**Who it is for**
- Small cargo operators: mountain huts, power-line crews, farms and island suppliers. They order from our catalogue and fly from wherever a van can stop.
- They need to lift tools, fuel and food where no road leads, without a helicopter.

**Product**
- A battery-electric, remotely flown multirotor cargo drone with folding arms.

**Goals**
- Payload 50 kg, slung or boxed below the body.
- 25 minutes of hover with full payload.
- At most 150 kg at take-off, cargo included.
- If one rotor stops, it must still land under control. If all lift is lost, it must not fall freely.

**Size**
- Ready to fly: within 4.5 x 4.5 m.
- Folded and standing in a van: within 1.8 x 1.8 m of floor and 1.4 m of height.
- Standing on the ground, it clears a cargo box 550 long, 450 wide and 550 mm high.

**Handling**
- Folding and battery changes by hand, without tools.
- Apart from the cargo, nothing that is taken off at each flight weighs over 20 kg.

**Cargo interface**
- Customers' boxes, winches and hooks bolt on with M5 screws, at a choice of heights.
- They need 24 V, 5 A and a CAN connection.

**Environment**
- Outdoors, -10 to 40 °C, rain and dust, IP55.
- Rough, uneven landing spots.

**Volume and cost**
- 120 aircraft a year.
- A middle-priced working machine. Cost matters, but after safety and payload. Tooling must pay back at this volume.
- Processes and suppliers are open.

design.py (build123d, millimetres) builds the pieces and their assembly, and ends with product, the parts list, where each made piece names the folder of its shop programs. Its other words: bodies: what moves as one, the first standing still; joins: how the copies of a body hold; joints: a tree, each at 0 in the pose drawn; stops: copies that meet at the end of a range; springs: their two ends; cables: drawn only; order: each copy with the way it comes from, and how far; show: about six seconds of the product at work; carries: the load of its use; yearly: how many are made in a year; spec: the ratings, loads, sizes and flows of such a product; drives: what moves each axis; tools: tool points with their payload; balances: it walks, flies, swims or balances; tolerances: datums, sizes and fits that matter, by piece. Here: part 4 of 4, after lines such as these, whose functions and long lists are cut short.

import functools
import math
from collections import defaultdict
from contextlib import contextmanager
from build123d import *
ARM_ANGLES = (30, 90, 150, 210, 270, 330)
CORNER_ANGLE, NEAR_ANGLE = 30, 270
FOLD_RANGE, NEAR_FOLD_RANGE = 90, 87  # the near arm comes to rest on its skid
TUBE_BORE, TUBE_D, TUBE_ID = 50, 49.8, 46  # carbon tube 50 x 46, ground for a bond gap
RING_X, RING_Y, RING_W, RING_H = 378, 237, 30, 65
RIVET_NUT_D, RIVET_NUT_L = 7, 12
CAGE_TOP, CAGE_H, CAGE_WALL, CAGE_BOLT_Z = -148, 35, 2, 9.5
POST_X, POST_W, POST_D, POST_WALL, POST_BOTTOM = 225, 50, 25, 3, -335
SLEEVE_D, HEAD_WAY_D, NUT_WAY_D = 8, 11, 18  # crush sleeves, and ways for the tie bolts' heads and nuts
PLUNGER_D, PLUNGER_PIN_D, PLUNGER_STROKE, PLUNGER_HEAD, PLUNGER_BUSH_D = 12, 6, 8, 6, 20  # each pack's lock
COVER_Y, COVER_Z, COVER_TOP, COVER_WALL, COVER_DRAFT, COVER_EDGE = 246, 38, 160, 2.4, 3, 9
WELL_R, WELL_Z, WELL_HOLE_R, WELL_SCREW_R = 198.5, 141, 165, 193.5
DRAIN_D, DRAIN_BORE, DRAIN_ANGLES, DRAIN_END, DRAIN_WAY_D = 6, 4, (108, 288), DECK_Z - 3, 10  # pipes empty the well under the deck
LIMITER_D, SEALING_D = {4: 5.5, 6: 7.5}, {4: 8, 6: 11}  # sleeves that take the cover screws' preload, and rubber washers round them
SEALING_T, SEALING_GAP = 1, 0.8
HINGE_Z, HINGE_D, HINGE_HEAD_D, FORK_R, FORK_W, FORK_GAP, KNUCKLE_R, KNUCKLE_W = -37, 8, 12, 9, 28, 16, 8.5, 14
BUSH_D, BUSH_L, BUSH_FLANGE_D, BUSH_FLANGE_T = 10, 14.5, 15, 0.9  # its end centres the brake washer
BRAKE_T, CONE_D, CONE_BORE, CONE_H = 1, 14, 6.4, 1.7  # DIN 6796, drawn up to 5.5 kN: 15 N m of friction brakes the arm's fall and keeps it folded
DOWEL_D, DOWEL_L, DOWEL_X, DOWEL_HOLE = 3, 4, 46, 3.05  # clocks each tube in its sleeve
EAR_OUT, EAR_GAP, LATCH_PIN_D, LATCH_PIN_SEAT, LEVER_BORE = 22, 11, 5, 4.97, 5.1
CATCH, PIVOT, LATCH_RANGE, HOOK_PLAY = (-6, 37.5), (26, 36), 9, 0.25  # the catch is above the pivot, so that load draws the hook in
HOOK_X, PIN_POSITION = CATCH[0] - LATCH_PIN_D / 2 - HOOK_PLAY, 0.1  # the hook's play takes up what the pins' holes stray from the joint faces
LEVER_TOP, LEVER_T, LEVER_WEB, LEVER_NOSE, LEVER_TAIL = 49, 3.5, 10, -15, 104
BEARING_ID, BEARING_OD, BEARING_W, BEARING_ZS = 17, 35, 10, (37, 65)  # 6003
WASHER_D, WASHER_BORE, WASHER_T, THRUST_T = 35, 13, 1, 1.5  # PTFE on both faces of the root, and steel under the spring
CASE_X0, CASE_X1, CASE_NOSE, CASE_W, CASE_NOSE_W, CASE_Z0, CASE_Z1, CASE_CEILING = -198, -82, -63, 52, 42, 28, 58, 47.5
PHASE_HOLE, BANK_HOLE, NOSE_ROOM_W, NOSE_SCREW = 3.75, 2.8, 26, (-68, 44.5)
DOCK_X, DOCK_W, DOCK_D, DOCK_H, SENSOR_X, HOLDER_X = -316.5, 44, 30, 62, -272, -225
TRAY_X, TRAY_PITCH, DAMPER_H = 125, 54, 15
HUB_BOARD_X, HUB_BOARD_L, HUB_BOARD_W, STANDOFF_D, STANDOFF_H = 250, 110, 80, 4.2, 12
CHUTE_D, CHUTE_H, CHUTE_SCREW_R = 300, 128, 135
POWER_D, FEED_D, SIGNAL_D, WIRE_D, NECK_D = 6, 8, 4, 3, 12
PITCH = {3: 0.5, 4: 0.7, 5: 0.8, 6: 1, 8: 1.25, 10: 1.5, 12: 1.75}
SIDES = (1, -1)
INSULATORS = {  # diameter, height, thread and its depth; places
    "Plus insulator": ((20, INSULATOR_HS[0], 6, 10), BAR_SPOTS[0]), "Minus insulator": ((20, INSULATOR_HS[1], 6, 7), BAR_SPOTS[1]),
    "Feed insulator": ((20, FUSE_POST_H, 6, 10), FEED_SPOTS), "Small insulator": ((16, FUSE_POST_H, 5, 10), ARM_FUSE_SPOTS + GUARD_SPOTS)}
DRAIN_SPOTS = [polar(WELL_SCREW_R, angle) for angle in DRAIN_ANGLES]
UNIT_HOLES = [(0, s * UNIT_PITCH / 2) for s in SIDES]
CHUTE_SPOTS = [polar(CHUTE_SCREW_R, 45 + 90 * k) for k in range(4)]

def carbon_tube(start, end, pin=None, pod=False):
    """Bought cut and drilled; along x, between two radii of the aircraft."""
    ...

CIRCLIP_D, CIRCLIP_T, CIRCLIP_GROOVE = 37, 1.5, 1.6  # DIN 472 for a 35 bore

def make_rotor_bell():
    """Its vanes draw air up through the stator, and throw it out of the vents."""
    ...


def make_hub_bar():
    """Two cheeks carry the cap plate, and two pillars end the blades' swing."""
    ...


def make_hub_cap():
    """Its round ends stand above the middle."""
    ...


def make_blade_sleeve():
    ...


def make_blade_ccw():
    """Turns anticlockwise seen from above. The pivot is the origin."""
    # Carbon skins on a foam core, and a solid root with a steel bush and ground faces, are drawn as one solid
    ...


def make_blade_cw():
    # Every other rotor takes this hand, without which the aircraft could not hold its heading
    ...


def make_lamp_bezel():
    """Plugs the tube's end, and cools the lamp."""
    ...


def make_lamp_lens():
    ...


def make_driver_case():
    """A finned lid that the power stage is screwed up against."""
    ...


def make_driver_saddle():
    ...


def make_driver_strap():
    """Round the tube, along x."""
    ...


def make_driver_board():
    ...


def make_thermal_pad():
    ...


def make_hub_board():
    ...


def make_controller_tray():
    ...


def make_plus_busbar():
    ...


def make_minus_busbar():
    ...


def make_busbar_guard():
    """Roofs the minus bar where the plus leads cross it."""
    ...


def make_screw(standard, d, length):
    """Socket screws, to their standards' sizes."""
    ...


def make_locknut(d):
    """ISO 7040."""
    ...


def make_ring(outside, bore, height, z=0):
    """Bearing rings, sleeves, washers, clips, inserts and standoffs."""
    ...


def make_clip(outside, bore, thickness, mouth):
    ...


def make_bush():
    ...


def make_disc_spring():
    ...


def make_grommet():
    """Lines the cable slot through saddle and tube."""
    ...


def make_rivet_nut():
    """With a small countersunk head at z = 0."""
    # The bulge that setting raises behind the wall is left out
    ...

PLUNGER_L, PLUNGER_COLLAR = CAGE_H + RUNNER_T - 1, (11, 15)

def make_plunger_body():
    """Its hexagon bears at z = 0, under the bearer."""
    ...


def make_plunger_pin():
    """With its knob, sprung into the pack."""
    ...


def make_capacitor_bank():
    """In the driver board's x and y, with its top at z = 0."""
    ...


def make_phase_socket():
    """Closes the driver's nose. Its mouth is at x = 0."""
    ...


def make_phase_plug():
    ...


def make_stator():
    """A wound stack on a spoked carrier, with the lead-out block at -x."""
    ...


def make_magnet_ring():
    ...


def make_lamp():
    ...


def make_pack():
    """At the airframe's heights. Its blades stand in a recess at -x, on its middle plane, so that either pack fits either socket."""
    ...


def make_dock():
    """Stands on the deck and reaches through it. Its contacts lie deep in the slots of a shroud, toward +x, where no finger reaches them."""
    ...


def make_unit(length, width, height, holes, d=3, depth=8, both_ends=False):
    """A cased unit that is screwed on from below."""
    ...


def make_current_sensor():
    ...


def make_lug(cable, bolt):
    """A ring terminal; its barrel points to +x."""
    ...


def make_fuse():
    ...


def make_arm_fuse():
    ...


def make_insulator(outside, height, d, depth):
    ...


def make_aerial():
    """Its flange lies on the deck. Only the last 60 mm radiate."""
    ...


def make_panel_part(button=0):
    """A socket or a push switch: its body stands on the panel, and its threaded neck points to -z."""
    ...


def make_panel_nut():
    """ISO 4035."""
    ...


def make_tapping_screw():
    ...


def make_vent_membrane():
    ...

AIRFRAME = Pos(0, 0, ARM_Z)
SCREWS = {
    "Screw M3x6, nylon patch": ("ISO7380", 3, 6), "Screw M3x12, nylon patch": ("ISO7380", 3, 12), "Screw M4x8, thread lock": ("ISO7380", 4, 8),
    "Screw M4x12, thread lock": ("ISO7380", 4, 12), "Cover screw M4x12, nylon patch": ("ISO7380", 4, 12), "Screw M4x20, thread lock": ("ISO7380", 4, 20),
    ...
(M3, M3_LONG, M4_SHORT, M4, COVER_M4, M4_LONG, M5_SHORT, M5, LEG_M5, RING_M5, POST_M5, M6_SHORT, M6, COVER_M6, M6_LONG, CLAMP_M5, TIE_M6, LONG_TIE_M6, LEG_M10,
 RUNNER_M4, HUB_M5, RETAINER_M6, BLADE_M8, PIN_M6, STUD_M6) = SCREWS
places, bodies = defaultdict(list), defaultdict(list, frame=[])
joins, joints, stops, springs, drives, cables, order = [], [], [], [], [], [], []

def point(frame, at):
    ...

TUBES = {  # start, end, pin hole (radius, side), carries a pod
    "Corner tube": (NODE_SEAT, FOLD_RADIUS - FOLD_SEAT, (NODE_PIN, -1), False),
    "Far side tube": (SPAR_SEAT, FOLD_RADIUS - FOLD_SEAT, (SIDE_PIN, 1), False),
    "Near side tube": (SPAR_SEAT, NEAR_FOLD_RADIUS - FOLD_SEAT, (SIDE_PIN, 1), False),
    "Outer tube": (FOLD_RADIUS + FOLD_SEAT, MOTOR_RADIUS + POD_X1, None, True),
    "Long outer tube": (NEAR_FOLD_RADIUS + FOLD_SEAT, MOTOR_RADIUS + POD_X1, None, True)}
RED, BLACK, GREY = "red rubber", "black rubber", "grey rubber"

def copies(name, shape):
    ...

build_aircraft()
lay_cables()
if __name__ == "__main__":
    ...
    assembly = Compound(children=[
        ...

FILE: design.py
        *copies("Rotor bell", make_rotor_bell()),  # Rotor bell
        *copies("Hub bar", make_hub_bar()),  # Hub bar
        *copies("Hub cap", make_hub_cap()),  # Hub cap
        *copies("Blade sleeve", make_blade_sleeve()),  # Blade sleeve
        *copies("Blade CCW", make_blade_ccw()),  # Blade CCW
        *copies("Blade CW", make_blade_cw()),  # Blade CW
        *copies("Lamp bezel", make_lamp_bezel()),  # Lamp bezel
        *copies("Lamp lens", make_lamp_lens()),  # Lamp lens
        *copies("Driver case", make_driver_case()),  # Driver case
        *copies("Driver saddle", make_driver_saddle()),  # Driver saddle
        *copies("Driver strap", make_driver_strap()),  # Driver strap
        *copies("Driver board", make_driver_board()),  # Driver board
        *copies("Thermal pad", make_thermal_pad()),  # Thermal pad
        *copies("Hub board", make_hub_board()),  # Hub board
        *copies("Controller tray", make_controller_tray()),  # Controller tray
        *copies("Plus busbar", make_plus_busbar()),  # Plus busbar
        *copies("Minus busbar", make_minus_busbar()),  # Minus busbar
        *copies("Busbar guard", make_busbar_guard()),  # Busbar guard
        *copies("Stator", make_stator()),  # Stator
        *copies("Magnet ring", make_magnet_ring()),  # Magnet ring
        *copies("Bearing outer ring", make_ring(BEARING_OD, 23.3, BEARING_W)),  # Bearing outer ring
        *copies("Bearing inner ring", make_ring(22.8, BEARING_ID, BEARING_W)),  # Bearing inner ring
        *copies("Circlip", make_clip(CIRCLIP_D, BEARING_OD - 4, CIRCLIP_T, 8)),  # Circlip
        *copies("Friction washer", make_ring(WASHER_D, WASHER_BORE, WASHER_T)),  # Friction washer
        *copies("Thrust washer", make_ring(WASHER_D, WASHER_BORE, THRUST_T)),  # Thrust washer
        *copies("Disc spring", make_disc_spring()),  # Disc spring
        *copies("Capacitor bank", make_capacitor_bank()),  # Capacitor bank
        *copies("Phase socket", make_phase_socket()),  # Phase socket
        *copies("Phase plug", make_phase_plug()),  # Phase plug
        *copies("Grommet", make_grommet()),  # Grommet
        *copies("Sealing washer 4", make_ring(SEALING_D[4], LIMITER_D[4], SEALING_T)),  # Sealing washer 4
        *copies("Sealing washer 6", make_ring(SEALING_D[6], LIMITER_D[6], SEALING_T)),  # Sealing washer 6
        *copies("Fuse holder", make_unit(40, 36, 20, [(12, 0), (-12, 0)])),  # Fuse holder
        *copies("Radio aerial", make_aerial()),  # Radio aerial
        *copies("Hinge bush", make_bush()),  # Hinge bush
        *copies("Brake washer", make_ring(2 * KNUCKLE_R, BUSH_D + 0.2, BRAKE_T)),  # Brake washer
        *copies("Conical washer", make_ring(CONE_D, CONE_BORE, CONE_H)),  # Conical washer
        *copies("Dowel", make_ring(DOWEL_D, 0, DOWEL_L)),  # Dowel
        *copies("Rivet nut", make_rivet_nut()),  # Rivet nut
        *copies("Plunger body", make_plunger_body()),  # Plunger body
        *copies("Plunger pin", make_plunger_pin()),  # Plunger pin
        *copies("Drain pipe", make_ring(DRAIN_D, DRAIN_BORE, WELL_Z - DRAIN_END)),  # Drain pipe
        *copies("Latch pin", make_ring(LATCH_PIN_D, 0, EAR_OUT)),  # Latch pin
        *copies("Crush sleeve", make_ring(SLEEVE_D, 5.3, RING_W - CAGE_WALL)),  # Crush sleeve
        *copies("Cover sleeve 4", make_ring(LIMITER_D[4], 4.2, COVER_WALL + SEALING_GAP)),  # Cover sleeve 4
        *copies("Cover sleeve 6", make_ring(LIMITER_D[6], 6.2, COVER_WALL + SEALING_GAP)),  # Cover sleeve 6
        *copies("Standoff", make_ring(STANDOFF_D, 3, STANDOFF_H)),  # Standoff
        *copies("Insert", make_ring(5, 4, 8, -8)),  # Insert
        *copies("Lamp", make_lamp()),  # Lamp
        *copies("Battery pack", make_pack()),  # Battery pack
        *copies("Battery socket", make_dock()),  # Battery socket
        *copies("Current sensor", make_current_sensor()),  # Current sensor
        *copies("Fuse", make_fuse()),  # Fuse
        *copies("Arm fuse", make_arm_fuse()),  # Arm fuse
        *copies("Plus insulator", make_insulator(*INSULATORS["Plus insulator"][0])),  # Plus insulator
        *copies("Minus insulator", make_insulator(*INSULATORS["Minus insulator"][0])),  # Minus insulator
        *copies("Feed insulator", make_insulator(*INSULATORS["Feed insulator"][0])),  # Feed insulator
        *copies("Small insulator", make_insulator(*INSULATORS["Small insulator"][0])),  # Small insulator
        *copies("Lug", make_lug(POWER_D, 5)),  # Lug
        *copies("Small lug", make_lug(WIRE_D, 5)),  # Small lug
        *copies("Feed lug", make_lug(FEED_D, 6)),  # Feed lug
        *copies("Converter 12 V", make_unit(40, 60, 16, UNIT_HOLES)),  # Converter 12 V
        *copies("Converter 24 V", make_unit(40, 60, 16, UNIT_HOLES)),  # Converter 24 V
        *copies("Payload socket", make_panel_part()),  # Payload socket
        *copies("Panel nut", make_panel_nut()),  # Panel nut
        *copies("Tee screw", make_tapping_screw()),  # Tee screw
        *copies("Radio", make_unit(44, 60, 18, UNIT_HOLES)),  # Radio
        *copies("Flight controller", make_unit(44, 44, 22, [])),  # Flight controller
        *copies("Damper", make_unit(10, 0, DAMPER_H, [(0, 0)], 3, 5, True)),  # Damper
        *copies("Satellite antenna", make_unit(40, 0, 55, [(0, 12), (0, -12)])),  # Satellite antenna
        *copies("Rangefinder", make_unit(44, 22, 20, [(16, 0), (-16, 0)])),  # Rangefinder
        *copies("Arming switch", make_panel_part(4)),  # Arming switch
        *copies("Parachute", make_unit(CHUTE_D, 0, CHUTE_H, CHUTE_SPOTS, 5, 10)),  # Parachute
        *copies("Vent membrane", make_vent_membrane()),  # Vent membrane
        *copies("Corner tube", carbon_tube(*TUBES["Corner tube"])),  # Corner tube
        *copies("Far side tube", carbon_tube(*TUBES["Far side tube"])),  # Far side tube
        *copies("Near side tube", carbon_tube(*TUBES["Near side tube"])),  # Near side tube
        *copies("Outer tube", carbon_tube(*TUBES["Outer tube"])),  # Outer tube
        *copies("Long outer tube", carbon_tube(*TUBES["Long outer tube"])),  # Long outer tube
        *copies(M3, make_screw(*SCREWS[M3])),  # Screw M3x6, nylon patch
        *copies(M3_LONG, make_screw(*SCREWS[M3_LONG])),  # Screw M3x12, nylon patch
        *copies(M4_SHORT, make_screw(*SCREWS[M4_SHORT])),  # Screw M4x8, thread lock
        *copies(M4, make_screw(*SCREWS[M4])),  # Screw M4x12, thread lock
        *copies(COVER_M4, make_screw(*SCREWS[COVER_M4])),  # Cover screw M4x12, nylon patch
        *copies(M4_LONG, make_screw(*SCREWS[M4_LONG])),  # Screw M4x20, thread lock
        *copies(M5_SHORT, make_screw(*SCREWS[M5_SHORT])),  # Screw M5x10, nylon patch
        *copies(M5, make_screw(*SCREWS[M5])),  # Screw M5x16, thread lock
        *copies(LEG_M5, make_screw(*SCREWS[LEG_M5])),  # Leg bolt M5x35
        *copies(RING_M5, make_screw(*SCREWS[RING_M5])),  # Post bolt M5x40
        *copies(POST_M5, make_screw(*SCREWS[POST_M5])),  # Post bolt M5x45
        *copies(M6_SHORT, make_screw(*SCREWS[M6_SHORT])),  # Screw M6x8, nylon patch
        *copies(COVER_M6, make_screw(*SCREWS[COVER_M6])),  # Cover screw M6x12, nylon patch
        *copies(M6, make_screw(*SCREWS[M6])),  # Screw M6x12, nylon patch
        *copies(M6_LONG, make_screw(*SCREWS[M6_LONG])),  # Screw M6x16, nylon patch
        *copies(CLAMP_M5, make_screw(*SCREWS[CLAMP_M5])),  # Clamp screw M5x16, thread lock
        *copies(TIE_M6, make_screw(*SCREWS[TIE_M6])),  # Tie bolt M6x130, thread lock
        *copies(LONG_TIE_M6, make_screw(*SCREWS[LONG_TIE_M6])),  # Tie bolt M6x140
        *copies(LEG_M10, make_screw(*SCREWS[LEG_M10])),  # Leg screw M10x30, thread lock
        *copies(RUNNER_M4, make_screw(*SCREWS[RUNNER_M4])),  # Runner screw M4x10, nylon patch
        *copies(HUB_M5, make_screw(*SCREWS[HUB_M5])),  # Hub screw M5x50, thread lock
        *copies(RETAINER_M6, make_screw(*SCREWS[RETAINER_M6])),  # Retainer screw M6x16, thread lock
        *copies(BLADE_M8, make_screw(*SCREWS[BLADE_M8])),  # Blade screw M8x40, thread lock
        *copies(PIN_M6, make_screw(*SCREWS[PIN_M6])),  # Pin screw M6x10, thread lock
        *copies(STUD_M6, make_screw(*SCREWS[STUD_M6])),  # Stud M6x20, nylon patch
        *copies("Locknut M5", make_locknut(5)),  # Locknut M5
        *copies("Locknut M6", make_locknut(6)),  # Locknut M6
    ])


def made(folder, material, finish, **words):
    return {"folder": folder, "material": material, "finish": finish, **words}


def bought(name, material, finish, grams, holes=(), d=3, depth=8, top=None, **words):
    """A unit, with the threads in its underside (and in its top, at that height)."""
    # The material named for a cased unit is its case's
    ends = [(0, depth), (top, top - depth)] if top else [(0, depth)]
    threads = [{"male": False, "d": d, "pitch": PITCH[d], "from": [x, y, a], "to": [x, y, b]} for x, y in holes for a, b in ends]
    return {"bought": name, "material": material, "finish": finish, "grams": grams, **({"threads": threads} if threads else {}), **words}


def fold_limits(way, *holes):
    """A fold half's pin holes are gauged from its joint face and its tube seat."""
    return {"general": "ISO 2768-mK", "datums": [[0, 0, TUBE_BORE / 2], [way * DOWEL_X, 0, TUBE_BORE / 2]],
            "features": [{"at": list(at), "position": PIN_POSITION} for at in holes]}


AL, AL_HARD, AL_PROFILE, AL_SHEET = "aluminium 6061-T6", "aluminium 7075-T6", "aluminium 6063-T6", "aluminium 5052-H32"
ANODISED, GEAR_GREY, CARBON, COVER_GREY, DARK = "black anodised", "#3c3d40 paint", "#303134 plastic", "#b9babc plastic", "#1d1e20 plastic"
FLAKE = "black zinc flake"
MOTOR = "frameless sensorless outrunner motor 120 x 39, 36 slots, 42 poles, 60 rpm/V, 18S, 14.9 N m"
BLADE = "folding propeller blade of carbon laminate, for a 1260 mm rotor, 12 mm pivot, balanced in pairs, to 3200 rpm, {}"
BEARING = "ball bearing 6003-2RS C3, 17 x 35 x 10"
PLUNGER = "index plunger M12 with rest position, 6 mm pin, 8 mm stroke, spring of 12 N, thread lock"
NOSE_THREADS = [{"male": False, "d": 3, "pitch": PITCH[3], **{end: [NOSE_SCREW[0] - CASE_NOSE, sy * (NOSE_ROOM_W / 2 - depth), NOSE_SCREW[1]] for end, depth in (("from", 0), ("to", 6))}} for sy in SIDES]
NECK_THREAD = [{"male": True, "d": NECK_D, "pitch": 1, "from": [0, 0, 0], "to": [0, 0, -12]}]
ROTORS, ARMS = {f"rotor {n}": 1440 for n in range(1, 7)}, range(1, 7)

product = {
    "name": "Heavy-lift cargo hexacopter drone",
    "yearly": 120,
    "pieces": {
        "Corner node": made("corner_node", AL, ANODISED),
        "Side rail": made("side_rail", AL_PROFILE, ANODISED),
        "End rail": made("end_rail", AL_PROFILE, ANODISED),
        "Side socket": made("side_socket", AL, ANODISED),
        "Bridle beam": made("bridle_beam", AL, "aluminium"),
        "Cross spar": made("cross_spar", AL, ANODISED),
        "Deck": made("deck", AL_SHEET, ANODISED),
        "Top plate": made("top_plate", AL_SHEET, ANODISED),
        "Cage side rail": made("cage_side_rail", AL_PROFILE, ANODISED),
        "Cage end rail": made("cage_end_rail", AL_PROFILE, ANODISED),
        "Bearer": made("bearer", AL_PROFILE, ANODISED),
        "Plunger bush": made("plunger_bush", AL, ANODISED),
        "Cage sill": made("cage_sill", AL_PROFILE, ANODISED),
        "Gusset": made("gusset", AL_SHEET, ANODISED),
        "Cargo post": made("cargo_post", AL, ANODISED),
        "Cage post": made("cage_post", AL_PROFILE, ANODISED),
        "Battery runner": made("battery_runner", "acetal (POM)", DARK),
        "Pack cushion": made("pack_cushion", "foam", BLACK),
        "Battery stop": made("battery_stop", AL_SHEET, ANODISED),
        "Leg mount": made("leg_mount", AL, ANODISED),
        "Leg mount, mirrored": made("leg_mount_mirrored", AL, ANODISED),
        "Leg spigot": made("leg_spigot", AL_HARD, "aluminium"),
        "Skid": made("skid", AL, GEAR_GREY),
        "Brace": made("brace", AL, GEAR_GREY),
        "Tee cap": made("tee_cap", "PA6-GF30", CARBON),
        "Tee body": made("tee_body", "PA6-GF30", CARBON),
        "Nose cover": made("nose_cover", "ASA", COVER_GREY),
        "Centre cover": made("centre_cover", "ASA", COVER_GREY),
        "Tail cover": made("tail_cover", "ASA", COVER_GREY),
        "Dome": made("dome", "ASA", "white plastic"),
        "Dome tape": made("dome_tape", "foam", BLACK),
        "Sill gasket": made("sill_gasket", "foam", BLACK),
        "Seam gasket": made("seam_gasket", "foam", BLACK),
        "Cover block": made("cover_block", "ASA", COVER_GREY),
        "Cover tab": made("cover_tab", "ASA", COVER_GREY),
        "Nose pillar": made("nose_pillar", AL, "aluminium"),
        "Well pillar": made("well_pillar", AL, "aluminium"),
        "Fold inner": made("fold_inner", AL, ANODISED),
        "Fold outer": made("fold_outer", AL, ANODISED),
        "Latch lever": made("latch_lever", AL, ANODISED),
        "Hinge pin": made("hinge_pin", "stainless steel 420", "stainless steel"),
        "Latch spring": made("latch_spring", "stainless steel 304", "stainless steel"),
        "Motor mount": made("motor_mount", AL, ANODISED),
        "Motor base": made("motor_base", AL, ANODISED),
        "Bearing spacer": made("bearing_spacer", AL, "aluminium"),
        "Shaft spacer": made("shaft_spacer", "stainless steel 303", "stainless steel"),
        "Rotor shaft": made("rotor_shaft", "stainless steel 420", "stainless steel"),
        "Shaft retainer": made("shaft_retainer", "stainless steel 303", "stainless steel"),
        "Rotor bell": made("rotor_bell", AL, ANODISED),
        "Hub bar": made("hub_bar", AL_HARD, ANODISED),
        "Hub cap": made("hub_cap", AL_HARD, ANODISED),
        "Blade sleeve": made("blade_sleeve", "stainless steel 303", "stainless steel"),
        "Lamp bezel": made("lamp_bezel", AL, ANODISED),
        "Lamp lens": made("lamp_lens", "acrylic", "clear"),
        "Driver case": made("driver_case", AL, ANODISED),
        "Driver saddle": made("driver_saddle", AL_PROFILE, ANODISED),
        "Driver strap": made("driver_strap", AL_SHEET, ANODISED),
        "Driver board": made("driver_board", "FR4", "green plastic"),
        "Thermal pad": made("thermal_pad", "silicone", "grey rubber"),  # filled to conduct heat
        "Hub board": made("hub_board", "FR4", "green plastic"),
        "Controller tray": made("controller_tray", AL_SHEET, "aluminium"),
        "Plus busbar": made("plus_busbar", "copper", "tin"),
        "Minus busbar": made("minus_busbar", "copper", "tin"),
        "Busbar guard": made("busbar_guard", "PC V0", "clear"),
        "Blade CCW": bought(BLADE.format("anticlockwise"), "carbon fibre", DARK, 170),
        "Blade CW": bought(BLADE.format("clockwise"), "carbon fibre", DARK, 170),
        "Stator": bought(MOTOR, "electrical steel", "copper", 980),  # laminations and windings on an aluminium carrier
        "Magnet ring": bought(MOTOR, "steel", "black paint", 410),  # a steel ring with its magnets
        "Bearing outer ring": bought(BEARING, "bearing steel 100Cr6", "steel", 27),
        "Bearing inner ring": bought(BEARING, "bearing steel 100Cr6", "steel", 12),
        "Circlip": bought("circlip DIN 472, 35 x 1.5", "stainless spring steel 301", "stainless steel", 4, flexible=True),
        "Friction washer": bought("PTFE washer 13 x 35 x 1", "PTFE", DARK, 1.8),
        "Thrust washer": bought("steel washer 13 x 35 x 1.5", "mild steel S235", FLAKE, 9.8),
        "Disc spring": bought("disc spring DIN 2093 B 25 x 12.2 x 0.9, free height 1.6", "spring steel", FLAKE, 2.6),
        "Capacitor bank": bought("potted bank of 16 hybrid polymer capacitors, 100 V 750 uF, 48 A of ripple", "PBT-GF30 V0", DARK, 48),
        "Phase socket": bought("sealed keyed socket, 3 poles, 100 V 100 A, 200 A for seconds", "PA6-GF30 V0", DARK, 20, threads=NOSE_THREADS),
        "Phase plug": bought("sealed keyed plug, 3 poles, 100 V 100 A, 200 A for seconds", "PA6-GF30 V0", DARK, 9),
        "Grommet": bought("oval grommet for a 40 x 26 hole", "rubber EPDM", BLACK, 2.5),
        "Sealing washer 4": bought("rubber washer 5.5 x 8 x 1", "rubber EPDM", BLACK, 0.03),
        "Sealing washer 6": bought("rubber washer 7.5 x 11 x 1", "rubber EPDM", BLACK, 0.06),
        "Fuse holder": bought("holder with three blade fuses 80 V 7.5 A", "PA6-GF30 V0", DARK, 32, [(12, 0), (-12, 0)]),
        "Radio aerial": bought("whip aerial 2.4 GHz, 200 long, M12 bulkhead foot, with coaxial lead", "ABS", DARK, 25, threads=NECK_THREAD),
        "Hinge bush": bought("flanged plain bush 8 x 10 x 15.4", "phosphor bronze", "bronze", 4.6),
        "Brake washer": bought("friction washer 10.2 x 17 x 1", "phenolic laminate", "brown plastic", 0.2),
        "Conical washer": bought("conical spring washer DIN 6796 for M6, 14 x 6.4 x 1.5, free height 2", "spring steel", FLAKE, 1.4),
        "Dowel": {"bought": f"ISO2338 {DOWEL_D}x{DOWEL_L}", "finish": "stainless steel"},
        "Rivet nut": bought("blind rivet nut M5, small countersunk head, knurled", "stainless steel 304", "stainless steel", 1.8, threads=[{"male": False, "d": 5, "pitch": PITCH[5], "from": [0, 0, 0], "to": [0, 0, -RIVET_NUT_L]}]),
        "Plunger body": bought(PLUNGER, "stainless steel 303", "stainless steel", 32, threads=[{"male": True, "d": PLUNGER_D, "pitch": PITCH[PLUNGER_D], "from": [0, 0, 0], "to": [0, 0, PLUNGER_L]}]),
        "Plunger pin": bought(PLUNGER, "stainless steel 420", DARK, 18),  # with its plastic knob
        "Drain pipe": bought(f"rigid PVC tube 6 x 4 x {WELL_Z - DRAIN_END:g}", "PVC", DARK, 4),
        "Latch pin": {"bought": "ISO2338 5x22", "finish": "stainless steel"},
        "Crush sleeve": bought("spacer sleeve 8 x 5.3 x 28", AL, "aluminium", 2),
        "Cover sleeve 4": bought("spacer sleeve 5.5 x 4.2 x 3.2", "stainless steel 303", "stainless steel", 0.25),
        "Cover sleeve 6": bought("spacer sleeve 7.5 x 6.2 x 3.2", "stainless steel 303", "stainless steel", 0.36),
        "Standoff": {"bought": "STANDOFF M3x12"},
        "Insert": {"bought": "INSERT M4x8"},
        "Lamp": bought("navigation LED module 12 V 1 W", "aluminium", "white plastic", 3),
        "Battery pack": bought("lithium battery pack 18S 66.6 V 72 Ah with protection board, thermistor, CAN, and a precharged output that is off until it is seated and switched on", "ABS", "#a4a5a8 plastic", 19800),
        "Battery socket": bought("finger-safe polarised blade socket 100 V 350 A with data and interlock contacts, floating by 1.5", "PA6-GF30 V0", DARK, 140, [(0, s * (DOCK_W / 2 + 7)) for s in SIDES]),
        "Current sensor": bought("Hall current sensor 400 A, 5 V", "PBT-GF30 V0", "blue plastic", 35, [(6, 0), (-6, 0)]),
        "Fuse": bought("bolt-down fuse 80 V 300 A, M6", "copper", "copper", 25),
        "Arm fuse": bought("bolt-down MIDI fuse 80 V 125 A, M5", "copper", "copper", 6),
        **{name: bought(f"busbar insulator M{d}, {outside} x {height}", "bakelite", "red plastic", round(outside ** 2 * height / 560), [(0, 0)], d, depth, height)
           for name, ((outside, height, d, depth), _) in INSULATORS.items()},
        "Lug": bought("ring terminal M5, 8 AWG", "copper", "copper", 4),
        "Small lug": bought("ring terminal M5, 14 AWG", "copper", "copper", 2),
        "Feed lug": bought("ring terminal M6, 4 AWG", "copper", "copper", 7),
        "Converter 12 V": bought("DC-DC converter 36 to 80 V in, 12 V 5 A out, fused", "aluminium", "aluminium", 70, UNIT_HOLES),
        "Converter 24 V": bought("DC-DC converter 36 to 80 V in, 24 V 6 A out, fused", "aluminium", "aluminium", 80, UNIT_HOLES),
        "Payload socket": bought("panel socket M12, 8 poles, 24 V 6 A on two pairs, CAN and hook signal", "PA6-GF30 V0", DARK, 15, threads=NECK_THREAD),
        "Panel nut": {"bought": "ISO4035 M12x1"},
        "Tee screw": {"bought": "TAPPING 4.2x16", "finish": FLAKE},
        "Radio": bought("radio link 2.4 GHz for two aerials, 12 V 4 W", "ABS", DARK, 75, UNIT_HOLES),
        "Flight controller": bought("flight controller 5 V 3 W, two supply inputs, doubled inertial units and barometers", "aluminium", "orange paint", 75),
        "Damper": bought("rubber vibration mount 10 x 15, M3 inserts", "silicone", BLACK, 3, [(0, 0)], 3, 5, DAMPER_H),
        "Satellite antenna": bought("RTK satellite receiver with helical antenna and compass, 5 V", "ABS", "white plastic", 45, [(0, 12), (0, -12)]),
        "Rangefinder": bought("radar altimeter 12 V 1.5 W", "ABS", DARK, 40, [(16, 0), (-16, 0)]),
        "Arming switch": bought("sealed latching changeover push switch 12 mm, 24 V 3 A", "PA6-GF30 V0", "red plastic", 10, threads=NECK_THREAD),
        "Parachute": bought("ballistic parachute for 150 kg with its own trigger, in its container", "ABS", "orange plastic", 2400, CHUTE_SPOTS, 5, 10),
        "Vent membrane": bought("self-adhesive water-repellent vent mesh 240 x 84", "PET", DARK, 4),
        **{name: {"bought": f"{standard} M{d}x{length}", "finish": FLAKE} for name, (standard, d, length) in SCREWS.items()},
        **{f"Locknut M{d}": {"bought": f"ISO7040 M{d}", "finish": FLAKE} for d in (5, 6)},
        **{name: bought(f"carbon fibre tube 50 x 46 x {end - start}, cut and drilled", "carbon fibre", CARBON, round(0.46 * (end - start))) for name, (start, end, _, _) in TUBES.items()},
    },
    "bodies": bodies,
    "joins": joins,
    "joints": joints,
    "stops": stops,
    "springs": springs,
    "drives": drives,
    "tolerances": {
        "Fold inner": fold_limits(-1, (0, FORK_W / 2 - 2, HINGE_Z), (0, 2 - FORK_W / 2, HINGE_Z), (CATCH[0], EAR_OUT / 2 - 2, CATCH[1])),
        "Fold outer": fold_limits(1, (0, 0, HINGE_Z), (PIVOT[0], EAR_OUT / 2 - 2, PIVOT[1])),
        "Latch lever": {"general": "ISO 2768-mK", "datums": [[PIVOT[0], LEVER_WEB / 2, PIVOT[1] + LATCH_PIN_D], [PIVOT[0], 0, PIVOT[1]]],
                        "features": [{"at": [HOOK_X, 0, CATCH[1] - 1], "place": PIN_POSITION / 2}]}},
    # Rails:
    #   66.6 V (75.6 V full), 306 A in hover, 700 A for seconds: two 18-cell packs, each through its socket, current sensor and 300 A fuse to the busbars.
    #     The packs' own switches are the main switch; they compare their voltages over CAN before they close.
    #   12 V, 2 x 5 A: two converters, each with its own fuse and pair of leads, joined by diodes on the hub board; feeds radio and rangefinder through a fuse each.
    #   5 V, 2 x 2 A: two fused regulators on the hub board; each feeds one input of the flight controller, one antenna and one current sensor.
    #   24 V, 6 A: a third converter with its own fuse, to the payload socket, which also has CAN and the hook's signal from the hub board.
    # Each motor: three phase leads with a keyed plug from its driver (88 A in hover, 176 A at peak torque), which has an 8 AWG pair from the busbars
    # (51 A, 115 A at full thrust) behind a 125 A fuse, soldered into its board, and a signal cable of its own from the hub board: throttle, arming and telemetry, all through optocouplers.
    # Each driver makes 12 V for its gates and its lamp, and 3.3 V for its controller.
    # The motors have no brake or encoder. The arming switch sets six latches on the hub board, one for each arm, which keep their state if its lead breaks.
    # Disarmed, a solid-state relay in each driver takes the 12 V from its gate drivers, whatever its controller does; in flight the stop is on the remote.
    # CAN 1 joins controller, antennas and rangefinder; CAN 2 joins controller, packs and payload. Each ends in 120 ohm on the hub board and at its far node in the nose.
    # The parachute has its own cell and trigger, and a lead by which it tells the flight controller to stop the motors.
    # The cables' halves of the board plugs, and the adhesive mounts that the looms in the bay are laced to, are not drawn
    "cables": cables,
    "order": order,
    "balances": True,
    "tools": [{"on": f"Cargo post-{k + 1}", "at": list((place * Pos(0, POST_WALL / 2, POST_BOTTOM + 4)).position), "payload_kg": 12.5} for k, place in enumerate(places["Cargo post"])],
    "carries": [{"on": [f"Cargo post-{k}" for k in range(1, 5)], "newtons": 490}],
    "show": [
        {"move": ROTORS, "seconds": 3.5, "steady": True},
        {"move": {f"blade {n}{tag}": 90 for n in ARMS for tag in "ab"}, "seconds": 0.8},
        {"move": {f"latch {n}": LATCH_RANGE for n in ARMS}, "seconds": 0.3},
        {"move": {f"fold {n}": NEAR_FOLD_RANGE if angle == NEAR_ANGLE else FOLD_RANGE for n, angle in enumerate(ARM_ANGLES, 1)}, "seconds": 1.5},
    ],
    # Watts and hours are for hover with 50 kg, at 2087 rpm, until the packs are nearly empty; 2700 rpm lifts 1.7 times that weight.
    # IP55 holds for the drivers and the cased units; the bay, with its lacquered board, is roofed and drained
    "spec": {"grams": 93000, "volts": 66.6, "watts": 20400, "run_hours": 0.44, "ip": 55, "use": "outdoor", "celsius": [-10, 40], "rpm": 2700,
             "flows": [{"of": "water", "bar": 0, "in": point(AIRFRAME, (x, y, WELL_Z - 1)), "out": point(AIRFRAME, (x, y, DRAIN_END + 1)), "bore": DRAIN_BORE} for x, y in DRAIN_SPOTS]},
}
